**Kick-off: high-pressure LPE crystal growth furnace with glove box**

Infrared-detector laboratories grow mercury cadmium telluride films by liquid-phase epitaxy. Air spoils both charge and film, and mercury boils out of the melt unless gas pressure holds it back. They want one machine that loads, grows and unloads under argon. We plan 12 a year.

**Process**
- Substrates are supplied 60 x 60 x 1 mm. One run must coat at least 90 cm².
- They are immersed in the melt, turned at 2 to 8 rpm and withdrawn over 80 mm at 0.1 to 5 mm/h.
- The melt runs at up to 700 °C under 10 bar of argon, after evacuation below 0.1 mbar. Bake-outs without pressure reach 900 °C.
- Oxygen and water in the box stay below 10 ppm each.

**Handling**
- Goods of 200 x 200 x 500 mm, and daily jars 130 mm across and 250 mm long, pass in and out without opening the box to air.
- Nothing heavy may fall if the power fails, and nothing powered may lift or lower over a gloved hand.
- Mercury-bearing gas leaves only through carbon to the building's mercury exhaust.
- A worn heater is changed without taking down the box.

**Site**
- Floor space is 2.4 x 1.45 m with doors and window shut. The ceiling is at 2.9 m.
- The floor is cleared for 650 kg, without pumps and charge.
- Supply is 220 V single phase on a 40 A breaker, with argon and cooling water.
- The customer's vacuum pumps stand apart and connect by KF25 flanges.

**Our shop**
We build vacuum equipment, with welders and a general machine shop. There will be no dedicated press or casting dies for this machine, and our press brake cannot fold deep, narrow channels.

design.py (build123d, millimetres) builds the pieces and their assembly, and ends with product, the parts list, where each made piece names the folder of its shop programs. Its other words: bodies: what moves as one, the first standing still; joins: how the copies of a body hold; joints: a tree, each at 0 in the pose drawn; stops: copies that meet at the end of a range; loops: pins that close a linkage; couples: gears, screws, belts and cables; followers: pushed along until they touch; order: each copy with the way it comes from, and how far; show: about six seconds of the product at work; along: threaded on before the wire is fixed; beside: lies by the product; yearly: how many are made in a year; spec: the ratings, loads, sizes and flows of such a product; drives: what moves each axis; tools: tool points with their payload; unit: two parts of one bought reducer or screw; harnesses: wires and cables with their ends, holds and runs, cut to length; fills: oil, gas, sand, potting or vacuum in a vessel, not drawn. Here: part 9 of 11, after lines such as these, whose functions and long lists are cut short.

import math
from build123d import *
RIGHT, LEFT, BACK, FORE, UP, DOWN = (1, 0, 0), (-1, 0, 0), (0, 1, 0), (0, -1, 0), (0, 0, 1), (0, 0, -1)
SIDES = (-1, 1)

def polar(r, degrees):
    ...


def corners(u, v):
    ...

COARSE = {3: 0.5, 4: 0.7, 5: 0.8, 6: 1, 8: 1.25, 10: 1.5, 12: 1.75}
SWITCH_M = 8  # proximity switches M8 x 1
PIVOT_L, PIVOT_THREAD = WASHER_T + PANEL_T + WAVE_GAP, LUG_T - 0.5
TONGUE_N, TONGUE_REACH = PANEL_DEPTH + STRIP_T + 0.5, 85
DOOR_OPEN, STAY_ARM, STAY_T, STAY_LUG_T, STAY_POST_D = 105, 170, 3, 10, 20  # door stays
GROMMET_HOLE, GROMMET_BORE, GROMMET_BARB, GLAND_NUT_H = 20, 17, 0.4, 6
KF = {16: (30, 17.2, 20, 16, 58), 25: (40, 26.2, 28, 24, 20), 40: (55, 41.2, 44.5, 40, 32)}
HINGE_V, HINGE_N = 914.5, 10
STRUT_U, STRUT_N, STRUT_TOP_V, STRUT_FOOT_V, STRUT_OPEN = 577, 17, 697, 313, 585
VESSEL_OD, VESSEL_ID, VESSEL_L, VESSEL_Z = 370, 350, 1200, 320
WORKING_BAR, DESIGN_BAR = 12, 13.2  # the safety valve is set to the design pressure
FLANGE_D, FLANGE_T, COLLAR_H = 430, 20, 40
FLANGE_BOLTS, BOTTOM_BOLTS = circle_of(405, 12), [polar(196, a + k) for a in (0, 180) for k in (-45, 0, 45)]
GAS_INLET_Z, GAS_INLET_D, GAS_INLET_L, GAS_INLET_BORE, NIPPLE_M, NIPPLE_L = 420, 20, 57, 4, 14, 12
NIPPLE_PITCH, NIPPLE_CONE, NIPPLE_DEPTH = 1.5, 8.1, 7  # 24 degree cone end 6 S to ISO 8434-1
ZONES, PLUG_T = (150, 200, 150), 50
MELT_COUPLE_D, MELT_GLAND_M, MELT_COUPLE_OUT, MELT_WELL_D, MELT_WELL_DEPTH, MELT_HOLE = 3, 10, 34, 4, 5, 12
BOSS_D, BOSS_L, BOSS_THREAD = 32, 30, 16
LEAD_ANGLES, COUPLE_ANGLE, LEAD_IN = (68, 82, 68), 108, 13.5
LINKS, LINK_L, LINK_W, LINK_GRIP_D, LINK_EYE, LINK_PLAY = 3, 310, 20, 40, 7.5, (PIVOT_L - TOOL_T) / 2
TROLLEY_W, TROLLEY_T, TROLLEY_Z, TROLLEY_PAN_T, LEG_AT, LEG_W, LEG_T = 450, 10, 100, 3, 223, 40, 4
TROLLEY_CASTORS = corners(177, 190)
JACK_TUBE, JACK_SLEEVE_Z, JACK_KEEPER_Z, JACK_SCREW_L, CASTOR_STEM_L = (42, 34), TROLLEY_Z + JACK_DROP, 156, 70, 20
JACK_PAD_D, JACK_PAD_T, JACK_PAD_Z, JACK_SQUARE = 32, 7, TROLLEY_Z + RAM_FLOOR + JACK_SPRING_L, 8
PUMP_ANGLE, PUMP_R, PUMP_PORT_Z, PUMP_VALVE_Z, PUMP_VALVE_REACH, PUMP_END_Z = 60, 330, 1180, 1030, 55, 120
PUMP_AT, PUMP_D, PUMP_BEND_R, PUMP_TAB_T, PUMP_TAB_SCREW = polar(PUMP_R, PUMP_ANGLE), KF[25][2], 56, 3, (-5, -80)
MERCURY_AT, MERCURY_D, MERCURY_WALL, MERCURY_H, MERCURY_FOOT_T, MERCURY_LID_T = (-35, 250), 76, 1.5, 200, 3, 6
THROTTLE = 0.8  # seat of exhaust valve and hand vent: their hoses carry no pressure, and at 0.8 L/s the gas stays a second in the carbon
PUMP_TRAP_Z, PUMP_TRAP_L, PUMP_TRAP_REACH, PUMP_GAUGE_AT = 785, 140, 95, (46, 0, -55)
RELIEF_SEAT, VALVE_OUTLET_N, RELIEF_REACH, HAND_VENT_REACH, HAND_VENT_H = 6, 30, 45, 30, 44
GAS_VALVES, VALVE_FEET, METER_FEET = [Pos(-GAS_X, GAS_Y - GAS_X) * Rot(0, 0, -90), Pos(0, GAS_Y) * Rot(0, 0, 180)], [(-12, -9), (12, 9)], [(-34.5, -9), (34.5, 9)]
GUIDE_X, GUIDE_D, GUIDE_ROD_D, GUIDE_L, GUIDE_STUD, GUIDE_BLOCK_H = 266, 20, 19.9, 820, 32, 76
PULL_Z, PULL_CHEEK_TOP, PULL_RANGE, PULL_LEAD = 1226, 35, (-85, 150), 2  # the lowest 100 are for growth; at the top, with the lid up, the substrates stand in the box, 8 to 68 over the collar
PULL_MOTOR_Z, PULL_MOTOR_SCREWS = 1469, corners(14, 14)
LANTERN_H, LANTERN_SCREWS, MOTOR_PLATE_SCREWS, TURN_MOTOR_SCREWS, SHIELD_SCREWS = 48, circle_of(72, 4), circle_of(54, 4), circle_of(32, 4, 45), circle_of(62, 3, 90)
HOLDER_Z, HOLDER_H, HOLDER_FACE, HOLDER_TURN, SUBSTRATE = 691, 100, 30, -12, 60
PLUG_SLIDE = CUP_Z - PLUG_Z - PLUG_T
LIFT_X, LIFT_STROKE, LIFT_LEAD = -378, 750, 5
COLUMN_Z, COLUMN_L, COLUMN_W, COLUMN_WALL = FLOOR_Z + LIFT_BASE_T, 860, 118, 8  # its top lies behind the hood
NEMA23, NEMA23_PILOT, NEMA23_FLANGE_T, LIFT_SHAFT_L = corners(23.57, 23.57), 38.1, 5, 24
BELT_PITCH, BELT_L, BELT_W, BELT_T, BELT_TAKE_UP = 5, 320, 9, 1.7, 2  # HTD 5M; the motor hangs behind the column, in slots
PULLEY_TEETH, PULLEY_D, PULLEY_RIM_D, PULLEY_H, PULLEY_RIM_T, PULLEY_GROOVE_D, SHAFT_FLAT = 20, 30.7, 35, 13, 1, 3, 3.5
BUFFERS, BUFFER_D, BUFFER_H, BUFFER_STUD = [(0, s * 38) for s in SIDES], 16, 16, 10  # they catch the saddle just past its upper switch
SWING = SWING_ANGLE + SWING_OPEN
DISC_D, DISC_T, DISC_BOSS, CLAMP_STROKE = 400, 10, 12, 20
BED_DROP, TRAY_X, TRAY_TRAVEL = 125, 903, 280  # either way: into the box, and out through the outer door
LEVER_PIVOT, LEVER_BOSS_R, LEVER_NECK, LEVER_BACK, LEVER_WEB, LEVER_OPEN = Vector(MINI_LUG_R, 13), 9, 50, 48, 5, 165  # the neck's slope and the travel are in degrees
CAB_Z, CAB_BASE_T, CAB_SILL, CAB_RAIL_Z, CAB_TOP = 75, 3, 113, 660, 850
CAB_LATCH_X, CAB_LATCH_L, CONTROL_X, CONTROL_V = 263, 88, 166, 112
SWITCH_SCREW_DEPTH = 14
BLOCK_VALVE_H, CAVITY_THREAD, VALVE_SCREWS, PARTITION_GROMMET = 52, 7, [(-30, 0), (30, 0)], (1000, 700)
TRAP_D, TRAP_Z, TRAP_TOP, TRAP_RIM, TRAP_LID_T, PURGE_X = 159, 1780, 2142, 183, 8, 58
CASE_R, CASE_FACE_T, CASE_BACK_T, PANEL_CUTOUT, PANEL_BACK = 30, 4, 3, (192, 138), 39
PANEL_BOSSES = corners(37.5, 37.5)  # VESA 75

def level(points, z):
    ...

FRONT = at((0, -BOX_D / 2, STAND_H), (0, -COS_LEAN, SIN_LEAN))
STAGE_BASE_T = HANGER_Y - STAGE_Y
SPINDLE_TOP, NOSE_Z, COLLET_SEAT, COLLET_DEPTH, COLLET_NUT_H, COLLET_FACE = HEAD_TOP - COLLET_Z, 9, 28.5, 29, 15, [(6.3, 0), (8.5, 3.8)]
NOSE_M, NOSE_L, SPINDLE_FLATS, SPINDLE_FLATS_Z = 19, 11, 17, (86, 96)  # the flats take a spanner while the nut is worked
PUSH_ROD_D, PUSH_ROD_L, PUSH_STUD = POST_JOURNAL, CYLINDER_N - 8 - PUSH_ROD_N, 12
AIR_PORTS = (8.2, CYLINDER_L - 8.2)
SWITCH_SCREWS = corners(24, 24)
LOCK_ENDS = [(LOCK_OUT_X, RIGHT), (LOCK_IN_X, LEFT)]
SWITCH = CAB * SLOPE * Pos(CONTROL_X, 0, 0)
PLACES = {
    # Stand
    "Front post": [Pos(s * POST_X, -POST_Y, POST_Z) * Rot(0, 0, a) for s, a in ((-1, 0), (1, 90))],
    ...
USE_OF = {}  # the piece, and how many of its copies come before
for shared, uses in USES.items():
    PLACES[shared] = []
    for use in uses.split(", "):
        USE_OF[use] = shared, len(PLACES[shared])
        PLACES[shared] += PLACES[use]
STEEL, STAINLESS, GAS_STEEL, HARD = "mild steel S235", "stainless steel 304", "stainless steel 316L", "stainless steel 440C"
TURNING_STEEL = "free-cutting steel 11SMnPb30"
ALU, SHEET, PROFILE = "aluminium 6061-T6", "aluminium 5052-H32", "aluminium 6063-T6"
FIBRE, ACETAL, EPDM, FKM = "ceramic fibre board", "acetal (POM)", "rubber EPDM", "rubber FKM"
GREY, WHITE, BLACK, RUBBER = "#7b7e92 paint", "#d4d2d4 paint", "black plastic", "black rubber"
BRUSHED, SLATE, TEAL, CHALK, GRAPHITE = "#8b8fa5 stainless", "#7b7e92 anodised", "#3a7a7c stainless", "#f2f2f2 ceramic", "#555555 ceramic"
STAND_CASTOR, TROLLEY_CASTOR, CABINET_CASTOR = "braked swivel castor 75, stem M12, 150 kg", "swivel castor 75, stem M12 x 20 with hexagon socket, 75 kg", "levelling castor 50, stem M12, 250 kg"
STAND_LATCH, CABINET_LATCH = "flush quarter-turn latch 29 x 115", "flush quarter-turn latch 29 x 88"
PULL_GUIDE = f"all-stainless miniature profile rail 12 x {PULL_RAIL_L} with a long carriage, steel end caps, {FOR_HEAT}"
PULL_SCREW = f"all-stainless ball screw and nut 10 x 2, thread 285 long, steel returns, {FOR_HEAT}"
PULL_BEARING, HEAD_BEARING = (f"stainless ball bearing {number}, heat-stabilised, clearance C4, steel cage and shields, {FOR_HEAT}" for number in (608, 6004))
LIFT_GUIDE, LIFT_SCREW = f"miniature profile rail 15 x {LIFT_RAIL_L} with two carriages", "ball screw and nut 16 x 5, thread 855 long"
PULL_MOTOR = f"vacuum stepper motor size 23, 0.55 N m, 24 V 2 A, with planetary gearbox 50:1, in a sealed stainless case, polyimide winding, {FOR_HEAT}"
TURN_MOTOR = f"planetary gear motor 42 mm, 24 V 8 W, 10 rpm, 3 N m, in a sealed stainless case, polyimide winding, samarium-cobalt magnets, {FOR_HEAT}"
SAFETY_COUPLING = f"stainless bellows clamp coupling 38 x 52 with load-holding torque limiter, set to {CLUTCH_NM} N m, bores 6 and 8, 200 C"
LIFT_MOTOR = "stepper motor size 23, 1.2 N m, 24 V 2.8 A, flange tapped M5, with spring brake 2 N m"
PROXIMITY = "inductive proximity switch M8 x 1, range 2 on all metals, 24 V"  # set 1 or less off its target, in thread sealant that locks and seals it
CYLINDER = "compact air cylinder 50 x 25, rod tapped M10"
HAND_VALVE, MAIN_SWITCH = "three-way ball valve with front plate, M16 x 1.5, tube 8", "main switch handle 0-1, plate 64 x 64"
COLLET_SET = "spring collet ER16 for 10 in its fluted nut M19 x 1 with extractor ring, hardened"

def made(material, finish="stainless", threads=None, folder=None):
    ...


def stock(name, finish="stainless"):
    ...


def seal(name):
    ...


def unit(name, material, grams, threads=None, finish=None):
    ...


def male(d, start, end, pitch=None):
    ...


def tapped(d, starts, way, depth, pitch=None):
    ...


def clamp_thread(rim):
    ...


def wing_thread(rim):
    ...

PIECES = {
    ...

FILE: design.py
    # Vessel, heater and trolley
    "Collar": made(STAINLESS),
    "Vessel shell": made(STAINLESS),
    "Vessel flange": made(STAINLESS),
    "Vessel bottom": made(STAINLESS),
    "Gas inlet": made(STAINLESS, threads=male(NIPPLE_M, GAS_INLET_L, GAS_INLET_L - NIPPLE_L + 3, NIPPLE_PITCH)),
    "Centring strip": made(STAINLESS),
    "Inlet baffle": made(STAINLESS),
    "Fibre pad": made(FIBRE, CHALK),
    "End fibre ring": made(FIBRE, CHALK),
    "Middle fibre ring": made(FIBRE, CHALK),
    "Fibre throat": made(FIBRE, CHALK),
    "End muffle": made("ceramic C410", CHALK),
    "Middle muffle": made("ceramic C410", CHALK),
    "End winding": {**made("kanthal FeCrAl", "steel"), "flexible": True},  # 220 V 1800 W
    "Middle winding": {**made("kanthal FeCrAl", "steel"), "flexible": True},  # 220 V 2400 W
    "Heater terminal": made("kanthal FeCrAl", "steel"),
    "Heater tail": unit("stranded nickel furnace lead 4 mm2 x 112 in silica sleeving, 25 A, 900 C", "nickel alloy 200", 5, finish="steel"),
    "Power feedthrough": unit("power feedthrough M16 x 1.5, gland with an alumina-sleeved nickel electrode 8, crimp barrel 3, stud M8, 30 A, 40 bar", STAINLESS, 105, male(16, 0, -14, 1.5)),
    "Thermocouple": unit("duplex thermocouple type C, two insulated elements in a closed alumina tube 6 x 108, gland M16 x 1.5, 40 bar", STAINLESS, 90, male(16, 0, -14, 1.5)),
    "Melt couple": unit("thermocouple type S class 1, calibrated, sheath 3 x 275, gland M10 x 1, 40 bar, screw terminals", STAINLESS, 45, male(MELT_GLAND_M, 0, -10, 1)),
    "Safety valve": unit(f"spring safety valve M16 x 1.5, seat {RELIEF_SEAT}, outlet for tube {PUMP_D}, set to {DESIGN_BAR} bar", STAINLESS, 330, male(16, 0, -14, 1.5)),
    "Hand vent": unit(f"angle needle valve M16 x 1.5 with knob, seat {THROTTLE}, tube 8, vacuum to 40 bar", STAINLESS, 170, male(16, 0, -14, 1.5)),
    "Vessel gauge": unit("dial gauge 63, -1 to 24 bar, all stainless, M16 x 1.5 at the back", STAINLESS, 160, male(16, 0, -12, 1.5)),
    "Pump trap": unit("in-line mercury trap 76 x 140, sulphur-loaded carbon, spigot and socket 28, gauge port M16 x 1.5", STAINLESS, 950, tapped(16, [PUMP_GAUGE_AT], LEFT, 15, 1.5)),
    "Exhaust valve": unit(f"solenoid valve M16 x 1.5, seat {THROTTLE}, 25 bar, 24 V 8 W", STAINLESS, 380, male(16, 0, -14, 1.5)),
    "Pedestal": made(FIBRE, "#d6d054 ceramic"),
    "Crucible": made("graphite", "#dcdcdc ceramic"),
    "Crucible lifter": made(STAINLESS),
    "Lifter wing": made(STAINLESS),
    "Lifter link": made(STAINLESS),
    "Trolley plate": made(ALU, WHITE),
    "Trolley leg": made(ALU, WHITE),
    "Jack foot": made(ALU, WHITE),
    "Jack sleeve": made(ALU, WHITE),
    "Jack ram": made(TURNING_STEEL, "zinc steel"),
    "Jack spring": made("spring steel", "blackened steel"),
    "Jack screw": unit("thrust screw M12 x 70 with swivel pad 32 and square 8", "zinc steel", 95, male(12, JACK_PAD_T, JACK_SCREW_L)),
    "Trolley pan": made(SHEET, WHITE),
    "Trolley castor": unit(TROLLEY_CASTOR, "zinc steel", 295, male(12, TROLLEY_Z, TROLLEY_Z + CASTOR_STEM_L), finish="#9a921c paint"),
    "Trolley wheel": unit(TROLLEY_CASTOR, "PA6", 90, finish="#9a921c plastic"),
    # Terminal guard, pump line and mercury trap
    "Guard floor": made(STAINLESS),
    "Guard roof": made(STAINLESS),
    "Guard rod": made(STAINLESS),
    "Terminal guard": made(SHEET, "aluminium"),
    "Earth stud": unit("earthing weld stud M6 x 16 with a flange 14", STAINLESS, 6, male(6, 3, 16)),
    "Pump nozzle": made(STAINLESS),
    "Pump valve": unit("motor ball valve DN20 for tube 28, vacuum to 40 bar, shuts without power, 24 V 5 W", STAINLESS, 1050),
    "Pump line": made(STAINLESS),
    "Pump line tab": made(STAINLESS),
    "Relief line": made(STAINLESS),
    "Mercury trap foot": made(STAINLESS),
    "Mercury trap shell": made(STAINLESS),
    "Mercury trap lid": made(STAINLESS),
    "Dip tube": made(STAINLESS),
    "Filler plug": unit("screw plug M16 x 1.5 with FKM seal", STAINLESS, 20, male(16, 0, -8, 1.5)),
    "Exhaust fitting": unit("hose fitting M10 x 1 for hose 8", STAINLESS, 22, male(10, 0, -7, 1)),
    # Gas panel
    "Gas panel": made(SHEET, "aluminium"),
    "Argon union": unit("bulkhead elbow M14 x 1 for tube 6", STAINLESS, 55, male(14, 0, -16, 1)),
    "Vent union": unit("bulkhead union M14 x 1 for hose 8", STAINLESS, 28, male(14, 0, -16, 1)),
    "Gas filter": unit("in-line gas filter 2 micron for tube 6", STAINLESS, 110),
    "Check valve": unit("check valve 0.07 bar for tube 6", STAINLESS, 85),
    "Gas tee": unit("union tee for tube 6", STAINLESS, 70),
    "Gas valve": unit("solenoid valve for tube 6, shut at rest, 25 bar, 24 V 8 W", STAINLESS, 380, tapped(4, level(VALVE_FEET, 0), UP, 8)),
    "Flow controller": unit("mass flow controller 1 slm argon, 20 bar, tube 6, 24 V 4 W", STAINLESS, 700, tapped(4, level(METER_FEET, 0), UP, 8)),
    "Gas link": made(GAS_STEEL),
    "Meter inlet tube": made(GAS_STEEL),
    "Meter outlet tube": made(GAS_STEEL),
    "Fill restrictor": made(GAS_STEEL),
    "Feed line": made(GAS_STEEL),
    "Union nut": unit("union nut M14 x 1.5 with cutting ring, 6 S, ISO 8434-1", STAINLESS, 18, tapped(NIPPLE_M, [(0, 0, -8)], UP, 10, NIPPLE_PITCH)),
    "Distributor": unit("passive distributor, 8 sockets M12, trunk M23", "PA6", 220, finish=BLACK),
    # Lid
    "Lid": made(STAINLESS),
    "Water jacket": made(STAINLESS),
    "Hose boss": made(STAINLESS),
    "Hose fitting": unit("push-in fitting M10 x 1 for hose 6", "brass", 18, male(10, 0, -7, 1), finish="#7a3038 plastic"),
    "Pressure transmitter": unit("pressure transmitter 25 bar absolute, M16 x 1.5, 24 V", STAINLESS, 110, male(16, 0, -12, 1.5)),
    "CF40 neck": made(STAINLESS),
    "CF40 gasket": unit("annealed nickel gasket CF40", "nickel alloy 200", 13, finish="stainless"),
    "Motor feedthrough": unit("feedthrough CF40, 12 pins, 3 A, 25 bar", STAINLESS, 360),
    "Upright": made(STAINLESS),
    "Hanger": made(STAINLESS),
    "Lacing bar": made(STAINLESS),
    "Lid rod": made(STAINLESS),
    "Guide block": made("bronze CuSn12", "bronze"),
    "Guide foot": made(STAINLESS, threads=tapped(12, [(GUIDE_X, 0, 0)], DOWN, FLANGE_T)),
    "Guide rod": made(STAINLESS, "chrome", male(12, 0, -GUIDE_STUD)),
    "Guide stay": made(STAINLESS),
    "Guide eye": made(STAINLESS),
    # Pull stage
    # Mercury attacks aluminium and copper: none lies open to the vessel's gas
    "Stage base": made(STAINLESS, TEAL),
    "Stage block": made(STAINLESS, TEAL),
    "Stage cover": made(STAINLESS, TEAL),
    "Pull rail": unit(PULL_GUIDE, HARD, 185),
    "Pull carriage": unit(PULL_GUIDE, HARD, 54, tapped(3, level(corners(10, 10), 13), DOWN, 4)),
    "Pull saddle": made(STAINLESS, TEAL),
    "Pull ball screw": unit(PULL_SCREW, HARD, 180, male(8, 0, 8, 1)),
    "Pull ball nut": unit(PULL_SCREW, HARD, 55),
    "Pull lock nut": unit("slotted lock nut M8 x 1", STAINLESS, 6, tapped(8, [(0, 0, 0)], UP, 6, 1)),
    "Pull coupling": unit(SAFETY_COUPLING, STAINLESS, 260, finish=TEAL),
    "Pull motor bracket": made(STAINLESS, TEAL),
    "Pull motor": unit(PULL_MOTOR, STAINLESS, 2100, tapped(4, level(PULL_MOTOR_SCREWS, 0), UP, 12), finish=TEAL),
    "Pull motor shaft": unit(PULL_MOTOR, STAINLESS, 24),
    "Pull limit switch": unit("reed limit switch M8 x 1, break contact, welded stainless case, PTFE leads, 200 C, vacuum to 20 bar, 24 V", STAINLESS, 14, male(SWITCH_M, 0, STAGE_BASE_T, 1)),
    "Switch magnet": unit("samarium-cobalt actuating magnet in a welded stainless stud M5 x 5, 300 C", STAINLESS, 2, male(5, 0, -5)),
    # Rotating head and holder
    "Head housing": made(STAINLESS, "#9a9670 stainless"),
    "Head bearing": unit(HEAD_BEARING, HARD, 45, finish="stainless"),
    "Head race": unit(HEAD_BEARING, HARD, 24, finish="stainless"),
    "Head shield": made(STAINLESS),
    "Spindle": made(STAINLESS, "#9a469a metal", male(NOSE_M, NOSE_Z, NOSE_Z + 9, 1) + male(20, SPINDLE_TOP, SPINDLE_TOP + 7, 1)),
    "Spindle sleeve": made(STAINLESS),
    "Housing sleeve": made(STAINLESS),
    "Spindle lock nut": unit("slotted lock nut M20 x 1", STAINLESS, 19, tapped(20, [(0, 0, 0)], UP, 6, 1)),
    "Lantern": made(STAINLESS, "#0f7a14 stainless"),
    "Motor plate": made(STAINLESS),
    "Turn motor": unit(TURN_MOTOR, STAINLESS, 640, tapped(3, level(TURN_MOTOR_SCREWS, 0), UP, 8)),
    "Turn motor shaft": unit(TURN_MOTOR, STAINLESS, 18),
    "Collet": unit(COLLET_SET, HARD, 16),
    "Collet nut": unit(COLLET_SET, HARD, 48, tapped(NOSE_M, [(0, 0, COLLET_NUT_H)], DOWN, 9, 1), finish="stainless"),
    "Pull rod": made(STAINLESS),
    "Set screw M5x6": stock("ISO4026 M5x6"),
    "Stem": made("graphite", GRAPHITE, male(12, 0, -20)),
    "Fibre plug": made(FIBRE, CHALK),
    "Holder": made("graphite", GRAPHITE, tapped(12, [(0, 0, HOLDER_H)], DOWN, 22)),
    "Substrate": {**unit("CdZnTe substrate 60 x 60 x 1", "crystal", 21, finish="#8c4463 ceramic"), "prop": True},
    "Clamp strip": made("molybdenum", "aluminium"),
    "Strip screw": {**stock("ISO7380 M3x6", "blackened steel"), "material": "molybdenum"},
    # Lid lift
    "Lift base": made(ALU, SLATE),
    "Lift column": made(PROFILE, SLATE),
    "Lift gusset": made(ALU, SLATE),
    "Lift head": made(ALU, "aluminium"),
    "Lift rail": unit(LIFT_GUIDE, HARD, 900),
    "Lift carriage": unit(LIFT_GUIDE, HARD, 59, tapped(3, level(corners(10, 12.5), 16), DOWN, 4)),
    "Lift saddle": made(ALU, "aluminium"),
    "Lift ball screw": unit(LIFT_SCREW, HARD, 1290),
    "Lift buffer": unit("rubber buffer 16 x 16, stud M4 x 10", "rubber NBR", 7, male(4, 0, -BUFFER_STUD), finish=RUBBER),
    "Lift ball nut": unit(LIFT_SCREW, HARD, 190),
    "Lift pulley": unit(f"flanged timing pulley HTD 5M, {PULLEY_TEETH} teeth, bore 8, tapped M5", "aluminium", 22, tapped(5, [(SHAFT_FLAT, 0, PULLEY_H / 2)], RIGHT, 10)),
    "Lift belt": unit(f"timing belt HTD {BELT_L}-5M-{BELT_W} with steel cords", "rubber NBR", 12, finish=RUBBER),
    "Lift motor": unit(LIFT_MOTOR, "aluminium", 1150, tapped(5, level(NEMA23, 0), UP, NEMA23_FLANGE_T), finish="black anodised"),
    "Lift motor shaft": unit(LIFT_MOTOR, STAINLESS, 16),
    "Grease cover": made(SHEET, "aluminium"),
    "Lift cover": made(SHEET, SLATE),
    "Lift arm": made(STAINLESS),  # the raised lid droops 1.4 at the plug, which has 4 of play and a lead-in
    "Arm rib": made(STAINLESS),
    "Lift stay": made(STAINLESS),
    "Loom bracket": made(STAINLESS),
    "Small clip": unit("P-clip 11, nylon, M4", "PA6", 1, finish=BLACK),
    "Arm shim": made(STAINLESS),
    # Large antechamber
    "Lock tube": made(STAINLESS, BRUSHED),
    "Lock outer flange": made(STAINLESS, BRUSHED),
    "Lock inner flange": made(STAINLESS, BRUSHED),
    "Vacuum gauge": unit("Pirani gauge M16 x 1.5, 24 V", STAINLESS, 130, male(16, 0, -12, 1.5)),
    "Swing post": made(STAINLESS),
    "Catch pin": made(STAINLESS),
    "Friction washer": made("phenolic laminate", "dark grey plastic"),
    "Swing cap": made(STAINLESS),
    "Hose tab": made(STAINLESS),
    "Swing spring": unit("stack of four stainless disc springs 31.5 x 16.3 x 1.75, 3350 N as fitted", STAINLESS, 31),
    "Swing beam": made(ALU, SLATE),
    "Beam bush": unit("wrapped bush 20 x 23 x 40, PTFE lined", "bronze", 32),
    "Lock door": made(ALU, SLATE, tapped(10, [(0, 0, DISC_T + DISC_BOSS)], DOWN, 14)),
    "Push rod": made(STAINLESS, threads=male(10, 0, -PUSH_STUD) + male(10, PUSH_ROD_L, PUSH_ROD_L + PUSH_STUD)),
    "Cylinder stool": made(ALU, SLATE),
    "Door cylinder": unit(CYLINDER, "aluminium", 593, tapped(9.73, [(-32.75, 0, z) for z in AIR_PORTS], RIGHT, 7.5, 0.907), finish="#33313b anodised"),
    "Door cylinder rod": unit(CYLINDER, STAINLESS, 94, tapped(10, [(0, 0, -8)], UP, 16)),
    "Cap screw M6x70": stock("ISO4762 M6x70"),
    "Flow control": unit("one-way flow control G1/8 for hose 6", "brass", 25, male(9.73, 0, -6, 0.907), finish="dark grey plastic"),
    "Door post": made(STAINLESS, BRUSHED),
    "Tie bar": made(STAINLESS, BRUSHED),
    "Swing stop": made(STAINLESS, BRUSHED),
    "Stop pad": {"bought": "FOOT 20x4"},
    "Tray bed": made(STAINLESS),
    "Tray": made(STAINLESS),
    "Tray runner": made("PTFE slideway liner", "white plastic"),
    "Tray pin": made(ACETAL, "white plastic"),
    "Vacuum pipe": made(STAINLESS),
    "Foreline": made(STAINLESS),
    "KF25 stub": made(STAINLESS),
    "KF25 ring": unit("centring ring KF25 with FKM O-ring", FKM, 9, finish=RUBBER),
    "KF25 clamp": unit("clamp ring KF25 in two halves, with wing screw M6", "aluminium", 26, clamp_thread(KF[25][0])),
    "KF25 clamp jaw": unit("clamp ring KF25 in two halves, with wing screw M6", "aluminium", 38, wing_thread(KF[25][0])),
    "Pipe clip": {**unit("pipe clip 28, band 16 x 0.8", STAINLESS, 14), "flexible": True},
    "Vacuum valve": unit("angle valve KF25, air to open, with a tube fitting 8 on the pump side", STAINLESS, 480),
    # Small antechamber
    "Mini tube": made(STAINLESS, BRUSHED),
    "Mini flange": made(STAINLESS, BRUSHED),
    "Mini seal": seal("ORING 155x3.5"),
    "Hinge lug": made(STAINLESS, BRUSHED),
    "Latch lug": made(STAINLESS, BRUSHED),
    "Mini door": made(ALU, SLATE),
    "Mini bar": made(ALU, SLATE),
    "Dowel 6x36": stock("ISO2338 6x36"),
    "Cam lever": made("aluminium 7075-T6", SLATE),
    "Cam pin": stock("ISO2338 8x20"),
    "Gauge stem": made(STAINLESS),
    "Dial gauge": unit("dial vacuum gauge 63, G1/4 below", STAINLESS, 130, male(13.16, 0, -11, 1.337)),
    "Hand valve": unit(HAND_VALVE, STAINLESS, 380, male(16, 22, 34, 1.5)),
    "Hand valve handle": unit(HAND_VALVE, "PA6", 20, finish=BLACK),
    "Mini line": made(STAINLESS),
    # Gas circulation
    "Pipe ferrule": made(STAINLESS),
    "Pipe elbow": unit("weld elbow 50 x 1.2, radius 60", STAINLESS, 137),
    "Top pipe": made(STAINLESS),
    "Shut valve": unit("butterfly valve DN50 with weld ends", STAINLESS, 1300),
    "Trap lid": made(STAINLESS),
    "Purge valve": unit("hand diaphragm valve M12 x 1, with riser and elbow for hose 8, 10 bar", STAINLESS, 260, male(12, 0, -7, 1)),
    "Trap gasket": made(EPDM, RUBBER),
    "Trap ferrule": made(STAINLESS),
    "Trap clamp": unit("ferrule clamp 183 in two halves, with wing screw M6", STAINLESS, 310, clamp_thread(TRAP_RIM)),
    "Trap clamp jaw": unit("ferrule clamp 183 in two halves, with wing screw M6", STAINLESS, 322, wing_thread(TRAP_RIM)),
    "Trap lug": made(STAINLESS),
    "Trap shell": made(STAINLESS),
    "Trap screen": made(STAINLESS),
    "Trap bottom": made(STAINLESS),
    "Down pipe": made(STAINLESS),
    "Bellows hose": {**unit("corrugated hose KF40 x 250", STAINLESS, 180, finish="blackened steel"), "flexible": True},
    "Circulation valve": unit("angle valve KF40, air to open", STAINLESS, 630),
    "Return pipe": made(STAINLESS),
    "Pipe stay": made(STAINLESS, BRUSHED),
    "Suction pipe": made(STAINLESS),
    "Blower": unit("canned circulation blower 90 m3/h, KF40, 220 V 400 W", STAINLESS, 7500),
    "Purifier foot": made(STAINLESS),
    "Purifier shell": made(STAINLESS),
    "Purifier screen": made(STAINLESS),
    "Purifier top": made(STAINLESS),
    "Purifier nozzle": made(STAINLESS),
    "Column heater": unit("screw-in heater 12.5 x 550, M16 x 1.5, 220 V 600 W with thermostat and thermal fuse", STAINLESS, 420, male(16, 0, -14, 1.5)),
    "Column vent": unit("check and relief valve M16 x 1.5 for hose 8, bore 6, opens at 0.2 bar, 200 C", STAINLESS, 120, male(BOSS_THREAD, 0, -14, 1.5)),
    "Heater star": made(PROFILE, "aluminium"),
    "Column jacket": unit("mineral wool pipe section 219 x 25, faced with foil", FIBRE, 800, finish="aluminium"),
    # Purifier cabinet
    "Cabinet base": made(SHEET, GREY),
    "Cabinet left side": made(SHEET, GREY),
    "Cabinet right side": made(SHEET, GREY),
    "Cabinet left jamb": made(SHEET, GREY),
    "Console left side": made(SHEET, GREY),
    "Console": made(SHEET, "#aab0cc paint"),
    "Cabinet rail": made(SHEET, GREY),
    "Partition": made(SHEET, GREY),
    "Jamb lug": made(SHEET, GREY),
    "Cabinet top": made(SHEET, GREY),
    "Cabinet back": made(SHEET, GREY),
    "Cabinet hatch": made(SHEET, GREY),
    "Cabinet door": made(SHEET, GREY),
    "Stay post": made(ALU, GREY),
    "Cabinet latch": unit(CABINET_LATCH, "zinc", 90, tapped(4, [(0, s * (CAB_LATCH_L / 2 - 12), 0) for s in SIDES], DOWN, 4.6), finish="dark grey paint"),
    "Cabinet latch barrel": unit(CABINET_LATCH, "zinc", 30, tapped(5, [(0, 0, TONGUE_N + 2.5)], DOWN, 11), finish="chrome"),
    "Cabinet latch tongue": made(STAINLESS),
    "Cabinet castor": unit(CABINET_CASTOR, "aluminium", 520, male(12, CAB_Z, CAB_Z + 18), finish=GREY),
    "Cabinet wheel": unit(CABINET_CASTOR, "PA6", 45, finish=BLACK),
    "Cable gland": unit("cable gland M20 x 1.5", "PA6", 12, male(20, 0, -12, 1.5), finish=BLACK),
    "Conduit elbow": unit("conduit elbow M20 x 1.5", "PA6", 22, male(20, 0, -12, 1.5), finish="#6a6d7e plastic"),
    "Gland nut": unit("lock nut M20 x 1.5 for cable glands", "brass", 11, tapped(20, [(0, 0, 0)], UP, GLAND_NUT_H, 1.5), "nickel"),
    "Vent stub": made(STAINLESS),
    "Main switch plate": unit(MAIN_SWITCH, "ABS", 30, finish="grey plastic"),
    "Main switch knob": unit(MAIN_SWITCH, "PA6", 20, finish="dark grey plastic"),
    "Main switch body": unit("load switch block 63 A, 2-pole, for a door handle", "PA6", 170, tapped(4, level(SWITCH_SCREWS, 0), DOWN, SWITCH_SCREW_DEPTH), finish=BLACK),
    "Stop button": unit("latching stop button 22 mm, 2 break contacts, 24 V", "PA6", 40, male(22, 0, -14, 1), finish="dark grey plastic"),
    "Button nut": unit("ring nut M22 x 1", "PA6", 3, tapped(22, [(0, 0, 0)], UP, 6, 1), finish=BLACK),
    "Valve island": unit("valve island with three 3/2 and two 5/2 solenoid valves for hose 6, check valve in its feed, D-sub 15, 24 V 1 W each", "aluminium", 560, tapped(4, level(VALVE_SCREWS, 0), UP, 10)),
    "Gas block": made(ALU, "aluminium"),
    "Block valve": unit("screw-in solenoid valve M16 x 1.5 for a seat 3, shut at rest, 24 V 5 W", STAINLESS, 110, male(BOSS_THREAD, 0, -CAVITY_THREAD, 1.5), finish=BLACK),
    # Electrics
    "Mounting plate": made(SHEET, "aluminium"),
    "DIN rail": unit("top-hat rail 35 x 7.5 x 450", "zinc steel", 165),
    "Trunking": unit("slotted wiring duct 25 x 100 x 450 with lid", "PVC", 150, finish="grey plastic"),
    "Breaker": unit("circuit breaker 2-pole C13 400 V, screw clamp terminals", "PA6", 220, finish="white plastic"),
    "Comb busbar": unit("insulated comb busbar 2-pole, 12 pins, 63 A", "copper", 90, finish="grey plastic"),
    "Contactor": unit("contactor 3-pole, 40 A resistive, coil 24 V DC", "PA6", 480, finish="grey plastic"),
    "Safety relay": unit("safety relay with two functions and two output groups, 24 V", "PA6", 180, finish="yellow plastic"),
    "Power supply": unit("rail power supply 24 V 10 A 240 W", "PA6", 600, finish="grey plastic"),
    "Controller": unit("rail controller 110 x 100, 14 inputs, 10 outputs, two pulse trains, 24 V", "PA6", 420, finish="dark grey plastic"),
    "Digital module": unit("rail extension 70 x 100, 16 inputs, 16 outputs, 24 V", "PA6", 300, finish="dark grey plastic"),
    "Input module": unit("PLC analogue module, 8 universal inputs for thermocouples or 4-20 mA, 2 out, 45 wide, 24 V", "PA6", 180, finish="dark grey plastic"),
    "Temperature limiter": unit("latching safety temperature limiter for type C, 12.5 wide, 24 V", "PA6", 120, finish="grey plastic"),
    "Stepper driver": unit("rail stepper driver 24 V 3 A with a brake output", "PA6", 220, finish="black plastic"),
    "Speed controller": unit("rail DC motor controller 24 V 2 A", "PA6", 180, finish="black plastic"),
    "Cable interface": unit("rail terminal block with a D-sub 25 socket", "PA6", 110, finish="green plastic"),
    "Zone relay": unit("solid state relay 20 A on a rail heat sink, control 24 V DC", "PA6", 260, finish="black plastic"),
    "Mains terminal": unit("rail terminal 10 mm2 57 A", "PA6", 18, finish="grey plastic"),
    "Terminal": unit("rail terminal 4 mm2 32 A", "PA6", 9, finish="grey plastic"),
    "Fuse terminal": unit("rail fuse terminal 4 mm2 with a slow fuse 5 x 20, 4 A", "PA6", 18, finish=BLACK),
    "Mains earth terminal": unit("rail earth terminal 10 mm2, its foot bonded to the rail", "PA6", 28, finish="#9bc53d plastic"),
    "Earth terminal": unit("rail earth terminal 4 mm2, its foot bonded to the rail", "PA6", 13, finish="#9bc53d plastic"),
    "End clamp": unit("end clamp for rail 35", "PA6", 10, finish="grey plastic"),
    # Touch panel and pedal
    "Panel case": made("PA12", GREY),
    "Touch panel": unit("touch panel 7 inch, VESA 75, cut-out 192 x 138, 24 V 6 W", "PC-ABS V0", 700, tapped(4, level(PANEL_BOSSES, -PANEL_BACK), UP, 11), finish="#62647a plastic"),
    "Nut plate": made(STAINLESS),
    "Pedal": unit("twin foot switch 180 x 150, 24 V", "aluminium", 1100, finish=GREY),
    # Pieces with several uses
    "Cap screw M3x12": stock("ISO4762 M3x12"),
    "Cap screw M5x20": stock("ISO4762 M5x20"),
    "Cap screw M6x16": stock("ISO4762 M6x16"),
    "Cap screw M8x20": stock("ISO4762 M8x20"),
    "Flange bolt": {"bought": "ISO4762 M10x40", "finish": "zinc steel"},  # class 10.9, 12.8 kN each at the design pressure; stainless ones would gall in the dry argon
    "Button screw M4x6": stock("ISO7380 M4x6"),
    "Button screw M4x10": stock("ISO7380 M4x10"),
    "Button screw M4x20": stock("ISO7380 M4x20"),
    "Button screw M5x10": stock("ISO7380 M5x10"),
    "Button screw M6x12": stock("ISO7380 M6x12"),
    "Button screw M6x25": stock("ISO7380 M6x25"),
    "Countersunk screw M3x10": stock("ISO10642 M3x10"),
    "Countersunk screw M5x20": stock("ISO10642 M5x20"),
    "Shoulder screw": unit("shoulder screw 6 x 3.6, M5", STAINLESS, 5, male(5, -PIVOT_L, -PIVOT_L - PIVOT_THREAD)),
    "Panel screw": stock("TAPPING 4.2x9.5"),
    "Nut M6": stock("ISO4032 M6"),
    "Nut M12": stock("ISO4032 M12"),
    "Blind weld nut": unit("blind weld nut M6 x 14", STAINLESS, 14, tapped(6, [(0, 0, 0)], UP, 11)),
    "Flange seal": seal("ORING 365x5.3"),
    "Port boss": made(STAINLESS),
    "Pull bearing": unit(PULL_BEARING, HARD, 8, finish="stainless"),
    "Pull race": unit(PULL_BEARING, HARD, 4, finish="stainless"),
    "Lift bearing": stock("BEARING 6001"),
    "Lift race": stock("BEARING 6001"),
    "Turn coupling": unit("welded stainless bellows clamp coupling 25 x 32, bores 8, 4 N m, 200 C", STAINLESS, 70),
    "Limit switch": unit(PROXIMITY, STAINLESS, 15, male(8, 0, 30, 1)),
}
for name, piece in PIECES.items():
    if "folder" in piece:
        piece["folder"] = piece["folder"] or name.lower().replace(" ", "_")


def each(names):
    """Copies, from a list such as "Lid, Collar-2, Box nut-1:4": all of a piece or use, one, or a run."""
    found = []
    for item in names.split(", "):
        name, _, run = item.partition("-")
        ends = [int(k) for k in run.split(":")] if run else [1, len(PLACES[name])]
        piece, before = USE_OF.get(name, (name, 0))
        found += [f"{piece}-{before + k}" for k in range(ends[0], ends[-1] + 1)]
    return found


def numbered(names, k):
    return ", ".join(f"{name}-{k}" for name in names.split(", "))


def plane_of(copy):
    name, k = copy.split("-")
    return Plane(PLACES[name][int(k) - 1])


def xyz(vector):
    return [round(c, 6) for c in vector]


def spot(copy):
    return xyz(plane_of(copy).origin)


def axis(copy):
    return xyz(plane_of(copy).z_dir)


# ---- Bodies and joints

BODIES, JOINTS = {"frame": []}, []
LOCKS = {"outer": 1, "inner": 2}
STAYS = {"left": ("Door stay-1", "Stay screw-3"), "right": ("Door stay-2", "Stay screw-4"), "cabinet": ("Door stay-3", "Stay screw-6")}
SLOPE_UP, FRONT_OUT = Plane(FRONT).y_dir, Plane(FRONT).z_dir
STRUT_ARMS = [Vector(HINGE_V - v, STRUT_N - HINGE_N) for v in (STRUT_TOP_V, STRUT_FOOT_V)]
WINDOW_OPEN = math.degrees(math.acos((STRUT_ARMS[0].length ** 2 + STRUT_ARMS[1].length ** 2 - STRUT_OPEN ** 2) / (2 * STRUT_ARMS[0].length * STRUT_ARMS[1].length))) - STRUT_ARMS[0].get_angle(STRUT_ARMS[1])
LID_BOLT_OUT, LOCK_SCREW_OUT = 15 * 360, 12 * 360


def joint(name, kind, on, copies, where, way, span=None, **more):
    """A body, and the joint of the same name that moves it."""
    BODIES[name] = each(copies)
    JOINTS.append({"name": name, "type": kind, "on": on, "moves": name, "at": spot(where), "axis": xyz(way), **({"range": list(span)} if span else {}), **more})


def undone(piece, m, out):
    for copy in each(piece):
        joint(copy.lower().replace("-", " "), "screw", "frame", copy, copy, axis(copy), (0, out), pitch=COARSE[m], comes_out=True)


WINDINGS = each("End winding-1, Middle winding, End winding-2")
MUFFLES, FIBRE_RINGS = "End muffle-1, Middle muffle, End muffle-2", "End fibre ring-1, Middle fibre ring, End fibre ring-2"
LID_FREE = {f"flange bolt {k + 1}": LID_BOLT_OUT for k in range(len(FLANGE_BOLTS))}
joint("lift", "slide", "frame",
      "Lid, Water jacket, Water boss, Water fitting, Lid boss, Pressure transmitter, CF40 neck, CF40 gasket, Motor feedthrough, CF40 screw, Upright, Hanger, Guide block, Guide block screw, "
      "Stage base, Stage top screw, Stage low screw, Stage block screw, Stage back screw, Lower stage block, Upper stage block, Stage cover, Stage cover screw, Pull rail, Pull rail screw, Pull top bearing, "
      "Pull foot bearing, Bearing screw, Pull motor bracket, Pull motor, Pull motor screw, Pull limit switch, Lift carriage, Lift saddle, Lift saddle screw, Lift ball nut, Lift nut screw, "
      "Lift arm, Arm rib, Arm screw, Arm shim, Lid arm screw, Hanger lacing bar, Lid rod, Loom bracket, Loom bracket screw, Loom post-4, Loom clip-4:5, Loom clip screw-4:5", "Lift saddle-1", UP, (0, LIFT_STROKE), after=LID_FREE)
undone("Lid bolt", 10, LID_BOLT_OUT)
joint("lift screw", "hinge", "frame", "Lift ball screw, Lift top race, Lift foot race, Lift pulley-1, Pulley screw-1", "Lift top race-1", UP)
joint("lift rotor", "hinge", "frame", "Lift motor shaft, Lift pulley-2, Pulley screw-2", "Lift motor shaft-1", UP)
joint("pull", "slide", "lift",
      "Pull carriage, Pull saddle, Switch magnet, Pull saddle screw, Pull ball nut, Pull nut screw, Head housing, Head screw, Head bearing, Housing sleeve, Head shield, Shield screw, Lantern, Lantern screw, "
      "Motor plate, Motor plate screw, Turn motor, Turn motor screw", "Pull ball nut-1", UP, PULL_RANGE)
joint("pull screw", "hinge", "lift", "Pull ball screw, Pull top race, Pull foot race, Pull lock nut, Pull coupling, Pull motor shaft", "Pull lock nut-1", UP)
joint("rotation", "hinge", "pull",
      "Spindle, Spindle sleeve, Head race, Spindle lock nut, Turn coupling, Turn motor shaft, Collet, Collet nut, Pull rod, Stem screw, Stem, Holder, Substrate, Clamp strip, Strip screw", "Head housing-1", UP)
joint("plug", "slide", "rotation", "Fibre plug", "Fibre plug-1", UP, (0, PLUG_SLIDE))
for (side, k), (_, outward) in zip(LOCKS.items(), LOCK_ENDS):
    joint(f"{side} swing", "hinge", "frame",
          numbered("Swing beam, Swing bush, Push rod bush, Cylinder stool, Door cylinder", k) + ", " + numbered("Stool screw, Flow control", f"{2 * k - 1}:{2 * k}") + f", Cylinder screw-{4 * k - 3}:{4 * k}",
          f"Swing beam-{k}", RIGHT, (0, SWING), holds_by=[f"Friction washer-{k}", f"Swing beam-{k}"])
    joint(f"{side} clamp", "slide", f"{side} swing", numbered("Lock door, Push rod, Door cylinder rod", k), f"Push rod bush-{k}", -Vector(outward), (0, CLAMP_STROKE), after={f"{side} swing": SWING})
    joint(f"{side} small door", "hinge", "frame", numbered("Mini door, Mini bar, Cam pin", k) + f", Mini door screw-{2 * k - 1}:{2 * k}", f"Mini pin-{k}", Vector(UP).cross(Vector(outward)), (0, 90),
          after={f"{side} lever": LEVER_OPEN}, holds_by="hand")
    joint(f"{side} lever", "hinge", "frame", f"Cam lever-{k}", f"Lever pin-{k}", Vector(DOWN).cross(Vector(outward)), (0, LEVER_OPEN))
joint("tray", "slide", "frame", "Tray, Tray pin, Tray screw", "Tray pin-1", LEFT, (-TRAY_TRAVEL, TRAY_TRAVEL))
for k in range(1, LINKS + 1):
    joint(f"lifter link {k}", "hinge", f"lifter link {k - 1}" if k > 1 else "frame", f"Lifter link-{k}" + f", Link screw-{k + 1}" * (k < LINKS), f"Link screw-{k}", FORE, slack=True)
joint("hand valve", "hinge", "frame", "Hand valve handle", "Hand valve handle-1", FORE, (-90, 90), holds_by=["Hand valve-1", "Hand valve handle-1"])
joint("window", "hinge", "frame",
      "Sash, Pane gasket, Pane, Pane pad, Bottom glazing bar, Top glazing bar, Side glazing bar, Glazing screw, Glove port, Glove port gasket, Glove port ring, Glove port screw, Glove ring, "
      "Window handle, Handle screw, Long sash leaf, Short sash leaf, Hinge screw, Hood, Hood cap, Hood bracket, Hood bracket screw, Hood screw, Lamp, Lamp screw, Upper standoff, Strut screw-1:2, Tie mount-3",
      "Long roof leaf-1", LEFT, (0, WINDOW_OPEN), after={copy.lower().replace("-", " "): LOCK_SCREW_OUT for copy in each("Lock screw")}, holds_by=["Gas spring tube-1", "Gas spring rod-1"])
undone("Lock screw", 6, LOCK_SCREW_OUT)
for k in (1, 2):
    joint(f"strut {k}", "hinge", "window", f"Gas spring tube-{k}", f"Gas spring tube-{k}", RIGHT)
    joint(f"strut rod {k}", "slide", f"strut {k}", f"Gas spring rod-{k}", f"Gas spring rod-{k}", -SLOPE_UP, (0, STRUT_OPEN - STRUT_TOP_V + STRUT_FOOT_V))
joint("left door", "hinge", "frame", "Left door, Door strip, Stay nut-1, Stay screw-1", "Pivot washer-1", DOWN, (0, DOOR_OPEN), after={"stand latch": 90, "right door": 90}, holds_by=["Wave washer-1", "Left door-1"])
joint("right door", "hinge", "frame", "Right door, Stand latch, Latch screw-1:2, Stay nut-2, Stay screw-2", "Pivot washer-3", UP, (0, DOOR_OPEN), after={"stand latch": 90}, holds_by=["Wave washer-3", "Right door-1"])
joint("stand latch", "hinge", "right door", "Stand latch barrel, Stand latch tongue, Tongue screw-1", "Stand latch-1", BACK, (0, 90), holds_by=["Stand latch-1", "Stand latch barrel-1"])
joint("cabinet door", "hinge", "frame", "Cabinet door, Cabinet latch, Latch screw-3:4, Stay nut-3, Stay screw-5", "Pivot washer-5", DOWN, (0, DOOR_OPEN), after={"cabinet latch": 90}, holds_by=["Wave washer-5", "Cabinet door-1"])
for side, (stay, _) in STAYS.items():
    joint(f"{side} stay", "hinge", f"{side} door", stay, stay, UP)
joint("cabinet latch", "hinge", "cabinet door", "Cabinet latch barrel, Cabinet latch tongue, Tongue screw-2", "Cabinet latch-1", BACK, (0, 90), holds_by=["Cabinet latch-1", "Cabinet latch barrel-1"])
joint("main switch", "hinge", "frame", "Main switch knob", "Main switch knob-1", -Plane(SWITCH).z_dir, (0, 90), holds_by=["Main switch plate-1", "Main switch knob-1"])

STOPS = [{"joint": name, "at": value, "between": each(pair)} for name, value, pair in [
    ("lift", 0, "Lid, Collar-1"), ("plug", 0, "Fibre plug, Stem"), ("plug", PLUG_SLIDE, "Fibre plug, Pull rod"),
    ("tray", -TRAY_TRAVEL, "Tray pin-1, Tray bed"), ("tray", TRAY_TRAVEL, "Tray pin-3, Tray bed"),
    ("left door", 0, "Left door, Door stop-1"), ("right door", 0, "Right door, Door stop-2"), ("cabinet door", 0, "Cabinet door, Cabinet rail"),
    *[(f"{side} door", DOOR_OPEN, ", ".join(pair)) for side, pair in STAYS.items()],
    *[stop for side, k in LOCKS.items() for stop in (
        (f"{side} swing", 0, numbered("Lock door, Stop pad", k)), (f"{side} swing", SWING, numbered("Swing beam, Catch pin", k)),
        (f"{side} small door", 0, numbered("Mini door, Mini flange", k)), (f"{side} small door", 90, numbered("Mini bar, Hinge lug", k)),
        (f"{side} lever", 0, numbered("Cam lever, Cam pin", k)), (f"{side} lever", LEVER_OPEN, numbered("Cam lever, Latch lug", k)))]]]


# ---- Joins


def joined(kind, pairs):
    """Each copy on the left goes with those on the right in turn."""
    return [[each(hosts)[k % len(each(hosts))], copy, kind] for pieces, hosts in pairs for k, copy in enumerate(each(pieces))]


JOINS = joined("weld", [
    # Stand
    ("Short top rail, Front post, Door stop", "Long top rail-1"), ("Short top rail, Rear post", "Long top rail-2"), ("Front post, Rear post, Box tab", "Short top rail"),
    ("Front post, Rear post, Foot plate-5:8", "Side rail"), ("Rear post", "Rear rail"), ("Foot plate-1:4", "Front post, Rear post"), ("Door lug-1:2", "Front post-1"), ("Door lug-3:4, Panel arm", "Front post-2"),
    ("Stay lug", "Long top rail-1"), ("Switch tab", "Front post-2"), ("Stand lacing bar-1:2", "Rear post-1"), ("Stand lacing bar-3:4, Water plate, Earth stud-3", "Rear rail"), ("Stand lacing bar-5", "Side rail-2"),
    # Glove box
    ("Box wrap, Box front, End flange, Collar, Box nut, Floor pin, Lift base nut", "Box floor"), ("End flange, Blind nut", "Box front"),
    ("Box front, End flange, Shelf pin, KF40 stub-1:8, KF40 stub-15:17, Roof duct, Back duct, Guide stay, Lift stay, Loom post-1:3, Sensor boss, Wall lacing bar, Pipe stay, Long roof leaf, Short roof leaf", "Box wrap"),
    ("Guide foot", "Collar-1"), ("Reflector post, KF40 stub-9", "Left sheet"), ("Hood cap", "Hood"), ("Door strip", "Left door"),
    # Furnace
    ("Vessel flange, Vessel bottom, Centring strip, Inlet baffle, Gas inlet, Vessel boss, Pump nozzle, Guard floor, Guard roof", "Vessel shell"), ("Trolley leg", "Trolley plate"), ("Trolley leg", "Trolley pan"),
    ("Jack foot", "Trolley leg-1:2, Trolley leg-4, Trolley leg-3"), ("Jack sleeve", "Jack foot"),
    *[(f"Heater terminal-{2 * k + 1}:{2 * k + 2}", winding) for k, winding in enumerate(WINDINGS)], ("Heater tail", "Heater terminal"),
    ("Guard rod, Earth stud-1:2", "Guard floor"), ("Guard rod", "Guard roof"), ("Pump line tab-1, KF25 stub-4", "Pump line"), ("Pump line tab-2, KF25 stub-5", "Relief line"),
    ("Mercury trap foot, Mercury trap lid", "Mercury trap shell"), ("Dip tube", "Mercury trap lid"), ("Lifter wing", "Crucible lifter"),
    ("Lid boss, CF40 neck, Upright, Hanger, Lid rod", "Lid"), ("Water boss, Lid boss, Loom post-4", "Water jacket"), ("Hanger lacing bar", "Hanger"),
    ("Arm rib", "Lift arm"),
    # Antechambers
    ("Barrier boss, KF40 stub-10, Lock tube, Lock inner flange, Mini tube, Tie bar, Swing stop-2", "Right sheet"), ("Lock outer flange, Lock inner flange, Lock boss-1, Tray bed, Vacuum pipe, Lock lacing bar", "Lock tube"),
    ("Swing post, Catch pin, Door post", "Lock outer flange, Lock inner flange"), ("Tie bar, Swing stop-1", "Door post"), ("KF25 stub-1:3", "Vacuum pipe, Foreline, Foreline"),
    ("Mini flange, Gauge stem, Lock boss-2", "Mini tube"), ("Hinge lug", "Mini flange"), ("Latch lug", "Mini flange"),
    # Circulation
    ("Pipe ferrule-1, Shut valve", "Pipe elbow"), ("Pipe elbow", "Top pipe"), ("Shut valve", "Trap lid"), ("Trap lug", "Right sheet, Trap shell"), ("Trap ferrule, Trap screen, Trap bottom", "Trap shell"), ("Trap bottom, Pipe ferrule-2", "Down pipe"),
    ("KF40 stub-11:12", "Return pipe"), ("KF40 stub-13:14", "Suction pipe"), ("Purifier foot, Purifier screen, Purifier top, Purifier nozzle", "Purifier shell"), ("Purifier boss, KF40 stub-18", "Purifier top"),
    ("Gas boss", "Lock tube, Foreline, Purifier shell"),
    # Purifier cabinet
    ("Cabinet left side, Cabinet right side, Cabinet left jamb, Cabinet lug-1, Stay post", "Cabinet base"), ("Console, Cabinet rail, Partition, Latch keeper", "Cabinet right side"), ("Cabinet lug-2", "Cabinet rail"),
    ("Cabinet left side, Console left side, Cabinet rail", "Cabinet left jamb"), ("Console left side, Partition", "Cabinet left side"), ("Console, Partition", "Console left side"),
]) + joined("braze", [("Water jacket", "Lid")]) + joined("press", [
    ("Lift top race, Lift foot race", "Lift ball screw"), ("Guide pin", "Guide eye"),
    ("Pull top bearing", "Upper stage block"), ("Pull top race, Pull foot race", "Pull ball screw"),
    ("Head bearing", "Head housing"), ("Head race", "Spindle"), ("Stay nut", "Left door, Right door, Cabinet door"), ("Gas panel nut", "Trolley pan"), ("Swing bush, Push rod bush", "Swing beam"),
    ("Mini pin", "Hinge lug"), ("Lever pin", "Latch lug"), ("Cam pin", "Mini bar"),
    ("Lock seal, Mini seal, Vessel seal", "Lock outer flange, Lock inner flange, Mini flange, Collar"),  # O-rings, held in their grooves by their stretch
    ("Port plug, Box filter", "KF40 stub-6, KF40 stub-9, KF40 stub-10, KF40 stub-8"),
]) + joined("clamp", [
    ("Pull ball screw, Pull motor shaft", "Pull coupling"), ("Spindle, Turn motor shaft", "Turn coupling"), ("Pull rod", "Collet"),
    ("KF40 clamp", "KF40 stub-1:5, KF40 stub-7, KF40 stub-10, KF40 stub-8, Purifier nozzle, Blower, KF40 stub-14, Circulation valve, Pipe ferrule-2, KF40 stub-12, KF40 stub-15:18"),
    ("KF40 clamp", "Box feedthrough, KF40 blank-1:5, Pipe ferrule-1, KF40 stub-11, Blower, Circulation valve-2, KF40 stub-13, Circulation valve-1, Bellows hose, Bellows hose, Oxygen probe, Moisture probe, Box relief valve, KF40 blank-6"),
    ("KF25 clamp", "KF25 stub"), ("KF25 clamp", "Vacuum valve"), ("Trap lid, Trap ferrule", "Trap clamp"), ("Pipe clip", "Foreline"),
    ("Breaker", "Comb busbar"),  # its pins lie under the breakers' terminal screws
    *[(f"End clamp-{2 * k - 1}:{2 * k}", f"DIN rail-{k}") for k in (1, 2, 3)],
]) + joined("crimp", [  # compression ends: a nut swages the ferrule on, and can be undone
    ("Hand valve, Vacuum valve", "Mini line"), ("Pump nozzle, Pump trap", "Pump valve"), ("Pump line", "Pump trap"), ("Relief line", "Safety valve"), ("Gas tee-2, Union nut", "Feed line"),
    ("Gas valve-1, Flow controller", "Meter inlet tube"), ("Gas tee-2, Flow controller", "Meter outlet tube"),
    ("Gas tee-2, Gas valve-2", "Fill restrictor"), ("Gas link", "Gas tee-1, Gas tee-1, Gas tee-1, Check valve, Argon union"), ("Gas link", "Gas valve-2, Gas valve-1, Check valve, Gas filter, Gas filter"),
]) + joined("crimp", [("Heater tail", "Power feedthrough")]) + joined("snap", [("Grommet-1:4", "Entry panel"), ("Grommet-5", "Partition")]) + joined("glue", [
    ("End winding, Middle winding", "End muffle, Middle muffle"), (MUFFLES, FIBRE_RINGS), ("Column jacket", "Purifier shell"),  # cemented with a high-temperature mortar
    ("Tie mount-1:5", "Box wrap, Box wrap, Sash, Entry panel, Entry panel"), ("Tie mount-6:7", "Box wrap"), ("Tie mount-8:10", "Right sheet"),
    ("Sash seal, Pane gasket, Pane pad", "Box front, Sash, Pane"), ("Stop pad", "Swing stop"), ("Tray runner", "Tray bed"),
]) + joined("rests", [
    ("Fibre pad", "Vessel bottom"), ("End fibre ring-1, End muffle-1, Pedestal", "Fibre pad"), ("Middle fibre ring, End fibre ring-2, Fibre throat", "End fibre ring-1, Middle fibre ring, End fibre ring-2"),
    ("Middle muffle, End muffle-2", "End muffle-1, Middle muffle"), ("Crucible", "Pedestal"), ("Crucible lifter", "Box floor"), ("Heater star", "Purifier screen"),
])


# ---- Order of assembly


def put(names, way=None, travel=30):
    """A step for each item of the list; what " + " links goes in together."""
    return [{"put": each(item.replace(" + ", ", ")), **({"from": xyz(way), "travel": travel} if way else {})} for item in names.split(", ")]


def axial(names, travel=30, *legs):
    """Each copy leaves along its own z axis, or against it if the travel is negative, and then by the legs."""
    moves = []
    for item in names.split(", "):
        ways = {}
        for copy in each(item.replace(" + ", ", ")):
            ways.setdefault(tuple(axis(copy)), []).append(copy)
        moves += [{"put": copies, "path": [xyz(Vector(way) * travel), *map(xyz, legs)]} for way, copies in ways.items()]
    return moves


def apart(names, travel=30):
    """The first copy comes from the left, the second from the right."""
    return put(numbered(names, 1), LEFT, travel) + put(numbered(names, 2), RIGHT, travel)


def group(name, moves, *path):
    """Built aside, then brought along the path, which is given from its place outward."""
    return [{"group": name, "steps": moves}, {"put": ["@" + name], **({"path": [xyz(leg) for leg in path]} if path else {})}]


def clamps(names):
    """The halves close from either side, and the wing screw draws them together."""
    return [step for copy in each(names) for step in put(copy, plane_of(copy).y_dir, 35) + put(copy.replace("-", " jaw-"), -plane_of(copy).y_dir, 35)]


def under(names, carriages, shift):
    """Rail screws that go in while the carriages are pushed up their rails."""
    return [{**step, "aside": dict.fromkeys(each(carriages), [0, 0, shift])} for step in axial(names)]


def centring(run, travel=10, size=40):
    return axial(f"KF{size} ring-{run}", travel)


BUILD_STAND = [
    *put("Long top rail-1"), *put("Short top rail, Long top rail-2", BACK, 60), *put("Box tab", UP), *put("Front post, Rear post, Side rail, Rear rail, Foot plate, Door stop", DOWN, 100),
    *put("Door lug", FORE), *put("Panel arm", RIGHT), *put("Stay lug", DOWN), *put("Switch tab", LEFT), *put("Water plate", FORE), *axial("Stand lacing bar, Earth stud-3"),
    *put("Foot nut, Levelling foot, Stand castor + Stand wheel", DOWN, 70), *axial("Water union-3, Flow switch, Floor union nut-3:4, Door switch, Earth nut-3", 40)]
BUILD_BOX = [
    *put("Box floor"), *axial("Collar"), *axial("Box nut, Floor pin, Lift base nut"), *put("Guide foot", RIGHT), *put("Box wrap", UP), *put("Box front", FORE), *apart("End flange"),
    *axial("Shelf pin, Loom post-1:3", -30), *axial("Blind nut, KF40 stub-1:8, KF40 stub-15:17, Back duct, Roof duct, Sensor boss, Wall lacing bar"), *put("Guide stay, Lift stay", DOWN), *put("Pipe stay", BACK),
    *put("Long roof leaf + Long sash leaf, Short roof leaf + Short sash leaf", UP, 50),
    *axial("Water union-1:2", 60, (-400, 0, 0)), *axial("Floor union nut-1:2, Floor feedthrough, Floor feedthrough nut, Loom clip-1:3, Loom clip screw-1:3, Box pressure sensor, Distributor-2, Distributor screw-3:4")]
BUILD_GAS_PANEL = [
    *put("Gas valve-2"), *put("Gas link-1", LEFT), *put("Fill restrictor", RIGHT), *group("outlet branch", [*put("Gas tee-2"), *put("Meter outlet tube", FORE), *put("Flow controller", LEFT)], (30, 0, 0)),
    *group("inlet branch", [*put("Gas tee-1"), *put("Gas link-2, Gas valve-1, Meter inlet tube", FORE)], (-30, 0, 0)), *put("Gas link-3, Check valve, Gas link-4, Gas filter, Gas link-5, Argon union", BACK),
    *put("Gas panel", DOWN), *axial("Gas part screw, Vent union, Floor union nut-5:6, Distributor-1, Distributor screw-1:2")]
BUILD_VESSEL = [
    *put("Vessel shell"), *axial("Gas inlet"), *axial("Centring strip, Inlet baffle", -10, (0, 0, -600)), *put("Vessel bottom", DOWN), *axial("Vessel flange, Vessel boss"), *put("Pump nozzle", (*polar(1, PUMP_ANGLE), 0)),
    *group("guard frame", [*put("Guard floor"), *axial("Earth stud-1:2, Guard rod, Guard roof")], (0, 60, 0))]
BUILD_MERCURY_TRAP = [*put("Mercury trap lid"), *put("Dip tube, Mercury trap shell, Mercury trap foot", DOWN, MERCURY_H), *axial("Exhaust fitting-1, Exhaust fitting-4:5, Filler plug")]


def heater_module(k):
    """Wound, fitted with its terminals and cemented up on the bench; then lowered in, with a draw wire from each tail led out through its boss."""
    muffle, ring = each(MUFFLES)[k], each(FIBRE_RINGS)[k]
    outward = Vector(polar(1, LEAD_ANGLES[k]))
    leads = [step for n in (2 * k + 1, 2 * k + 2) for step in group(f"heater lead {n}", [*put(f"Heater terminal-{n}"), *put(f"Heater tail-{n}", outward)], outward * 80)]
    return group(f"zone {k + 1}", [*put(muffle), {"put": [WINDINGS[k]], "in_place": "wound"}, *put(ring, UP, ZONES[k]), *leads], (0, 0, VESSEL_L))


def jack(k):
    """The screw goes in from below and takes its lock nut; the ram follows it with castor and spring."""
    x, y = TROLLEY_CASTORS[k - 1]
    return [*put(f"Jack screw-{k}", DOWN, 170), *axial(f"Trolley nut-{k}", 35, (-x, 0, 0), (0, y, 0)),
            *group(f"jack {k}", [*put(f"Trolley castor-{k} + Trolley wheel-{k}"), *put(numbered("Jack ram, Jack spring", k), UP, 60)], (0, 0, -100))]


BUILD_FURNACE = [
    *put("Trolley pan"), *axial("Gas panel nut"), *put("Trolley leg", UP, 170),
    *[step for k in range(1, 5) for step in group(f"jack housing {k}", [*put(f"Jack foot-{k}"), *put(f"Jack sleeve-{k}", DOWN)], (0, 0, 200))], *put("Trolley plate", UP),
    *[step for k in range(1, 5) for step in jack(k)], *axial("Jack keeper"),
    *group("gas panel", BUILD_GAS_PANEL, (0, 0, 40), (0, 460, 0)), *axial("Gas panel screw", 60),
    *group("vessel", BUILD_VESSEL, (0, 0, 50)), *axial("Bottom bolt-1:3, Bottom bolt-4:6", 25), *put("Union nut, Feed line", RIGHT, 130),
    *put("Fibre pad", UP, VESSEL_L), *heater_module(0), *heater_module(1), *heater_module(2),
    *put("Fibre throat, Pedestal, Crucible", UP, VESSEL_L), *axial("Melt couple", 280),
    *axial("Cable gland-5:6, Gland nut-9:10, Earth nut-1:2", 16), *axial("Power feedthrough", 60, (0, 100, 0)), *axial("Thermocouple, Safety valve, Exhaust valve-1, Hand vent, Vessel gauge", 120),
    *group("mercury trap", BUILD_MERCURY_TRAP, (0, 100, 0)), *axial("Mercury trap screw"), *put("Pump valve, Pump trap", DOWN), *axial("Vacuum gauge-2"),
    *group("relief line", [*put("Relief line"), *put("Pump line tab-2", DOWN, 200), *axial("KF25 stub-5")], (0, 0, -20), (-60, 100, 0)),
    *group("pump line", [*put("Pump line"), *put("Pump line tab-1", DOWN, 200), *axial("KF25 stub-4")], (0, 0, -20), (0, 100, 0)), *axial("Pump line screw")]
BUILD_LIFT = [
    *put("Lift column"), *put("Lift gusset", LEFT), *axial("Gusset screw, Lift rail + Lift carriage, Lift rail screw-3:21, Lift rail screw-24:42, Lift limit switch", 70),
    *under("Lift rail screw-1:2 + Lift rail screw-22:23", "Lift carriage", 200), *put("Lift saddle", RIGHT, 60), *axial("Lift saddle screw", 60),
    *put("Lift ball screw + Lift ball nut", UP, COLUMN_L + 30), *axial("Lift nut screw"), *put("Lift foot bearing + Lift foot race", DOWN), *put("Lift top bearing + Lift top race", UP),
    *put("Lift base, Lift base screw", DOWN), *group("lift head", [*put("Lift head"), *axial("Lift buffer")], (0, 0, 80)), *axial("Lift head screw", 50), *axial("Lift keeper screw", 15, (60, 0, 0)),
    *put("Lift motor + Lift motor shaft", DOWN), *axial("Lift motor screw, Lift pulley, Pulley screw", 20), {"put": each("Lift belt"), "in_place": "threaded"},  # over the rims, with the motor slid in
    *put("Lift cover", RIGHT), *axial("Lift cover screw", 12), *axial("Grease cover, Grease cover screw, Column clip, Column clip screw")]
BUILD_ARM = [*put("Lift arm"), *put("Arm rib", UP), *put("Loom bracket", BACK), *axial("Loom bracket screw, Loom clip-4, Loom clip screw-4")]
BUILD_HOLDER = [*put("Holder"), *axial("Substrate, Clamp strip, Strip screw, Stem", 70), *put("Fibre plug, Pull rod", UP, 140), *axial("Stem screw")]
BUILD_LIFTER = [*put("Crucible lifter"), *put("Lifter wing", DOWN), *[step for k in range(1, LINKS + 1) for step in axial(numbered("Lifter link, Link screw", k), 15)]]
BUILD_HEAD = [
    *put("Spindle"), *put("Head bearing-1 + Head race-1, Spindle sleeve, Head housing, Housing sleeve, Head bearing-2 + Head race-2, Spindle lock nut, Turn coupling, Lantern", UP, 140), *axial("Lantern screw", 14),
    *group("turn motor", [*put("Turn motor + Turn motor shaft"), *put("Motor plate, Turn motor screw", DOWN)], (0, 0, 30)), *axial("Motor plate screw"), *put("Head shield, Shield screw, Collet + Collet nut", DOWN, 110)]
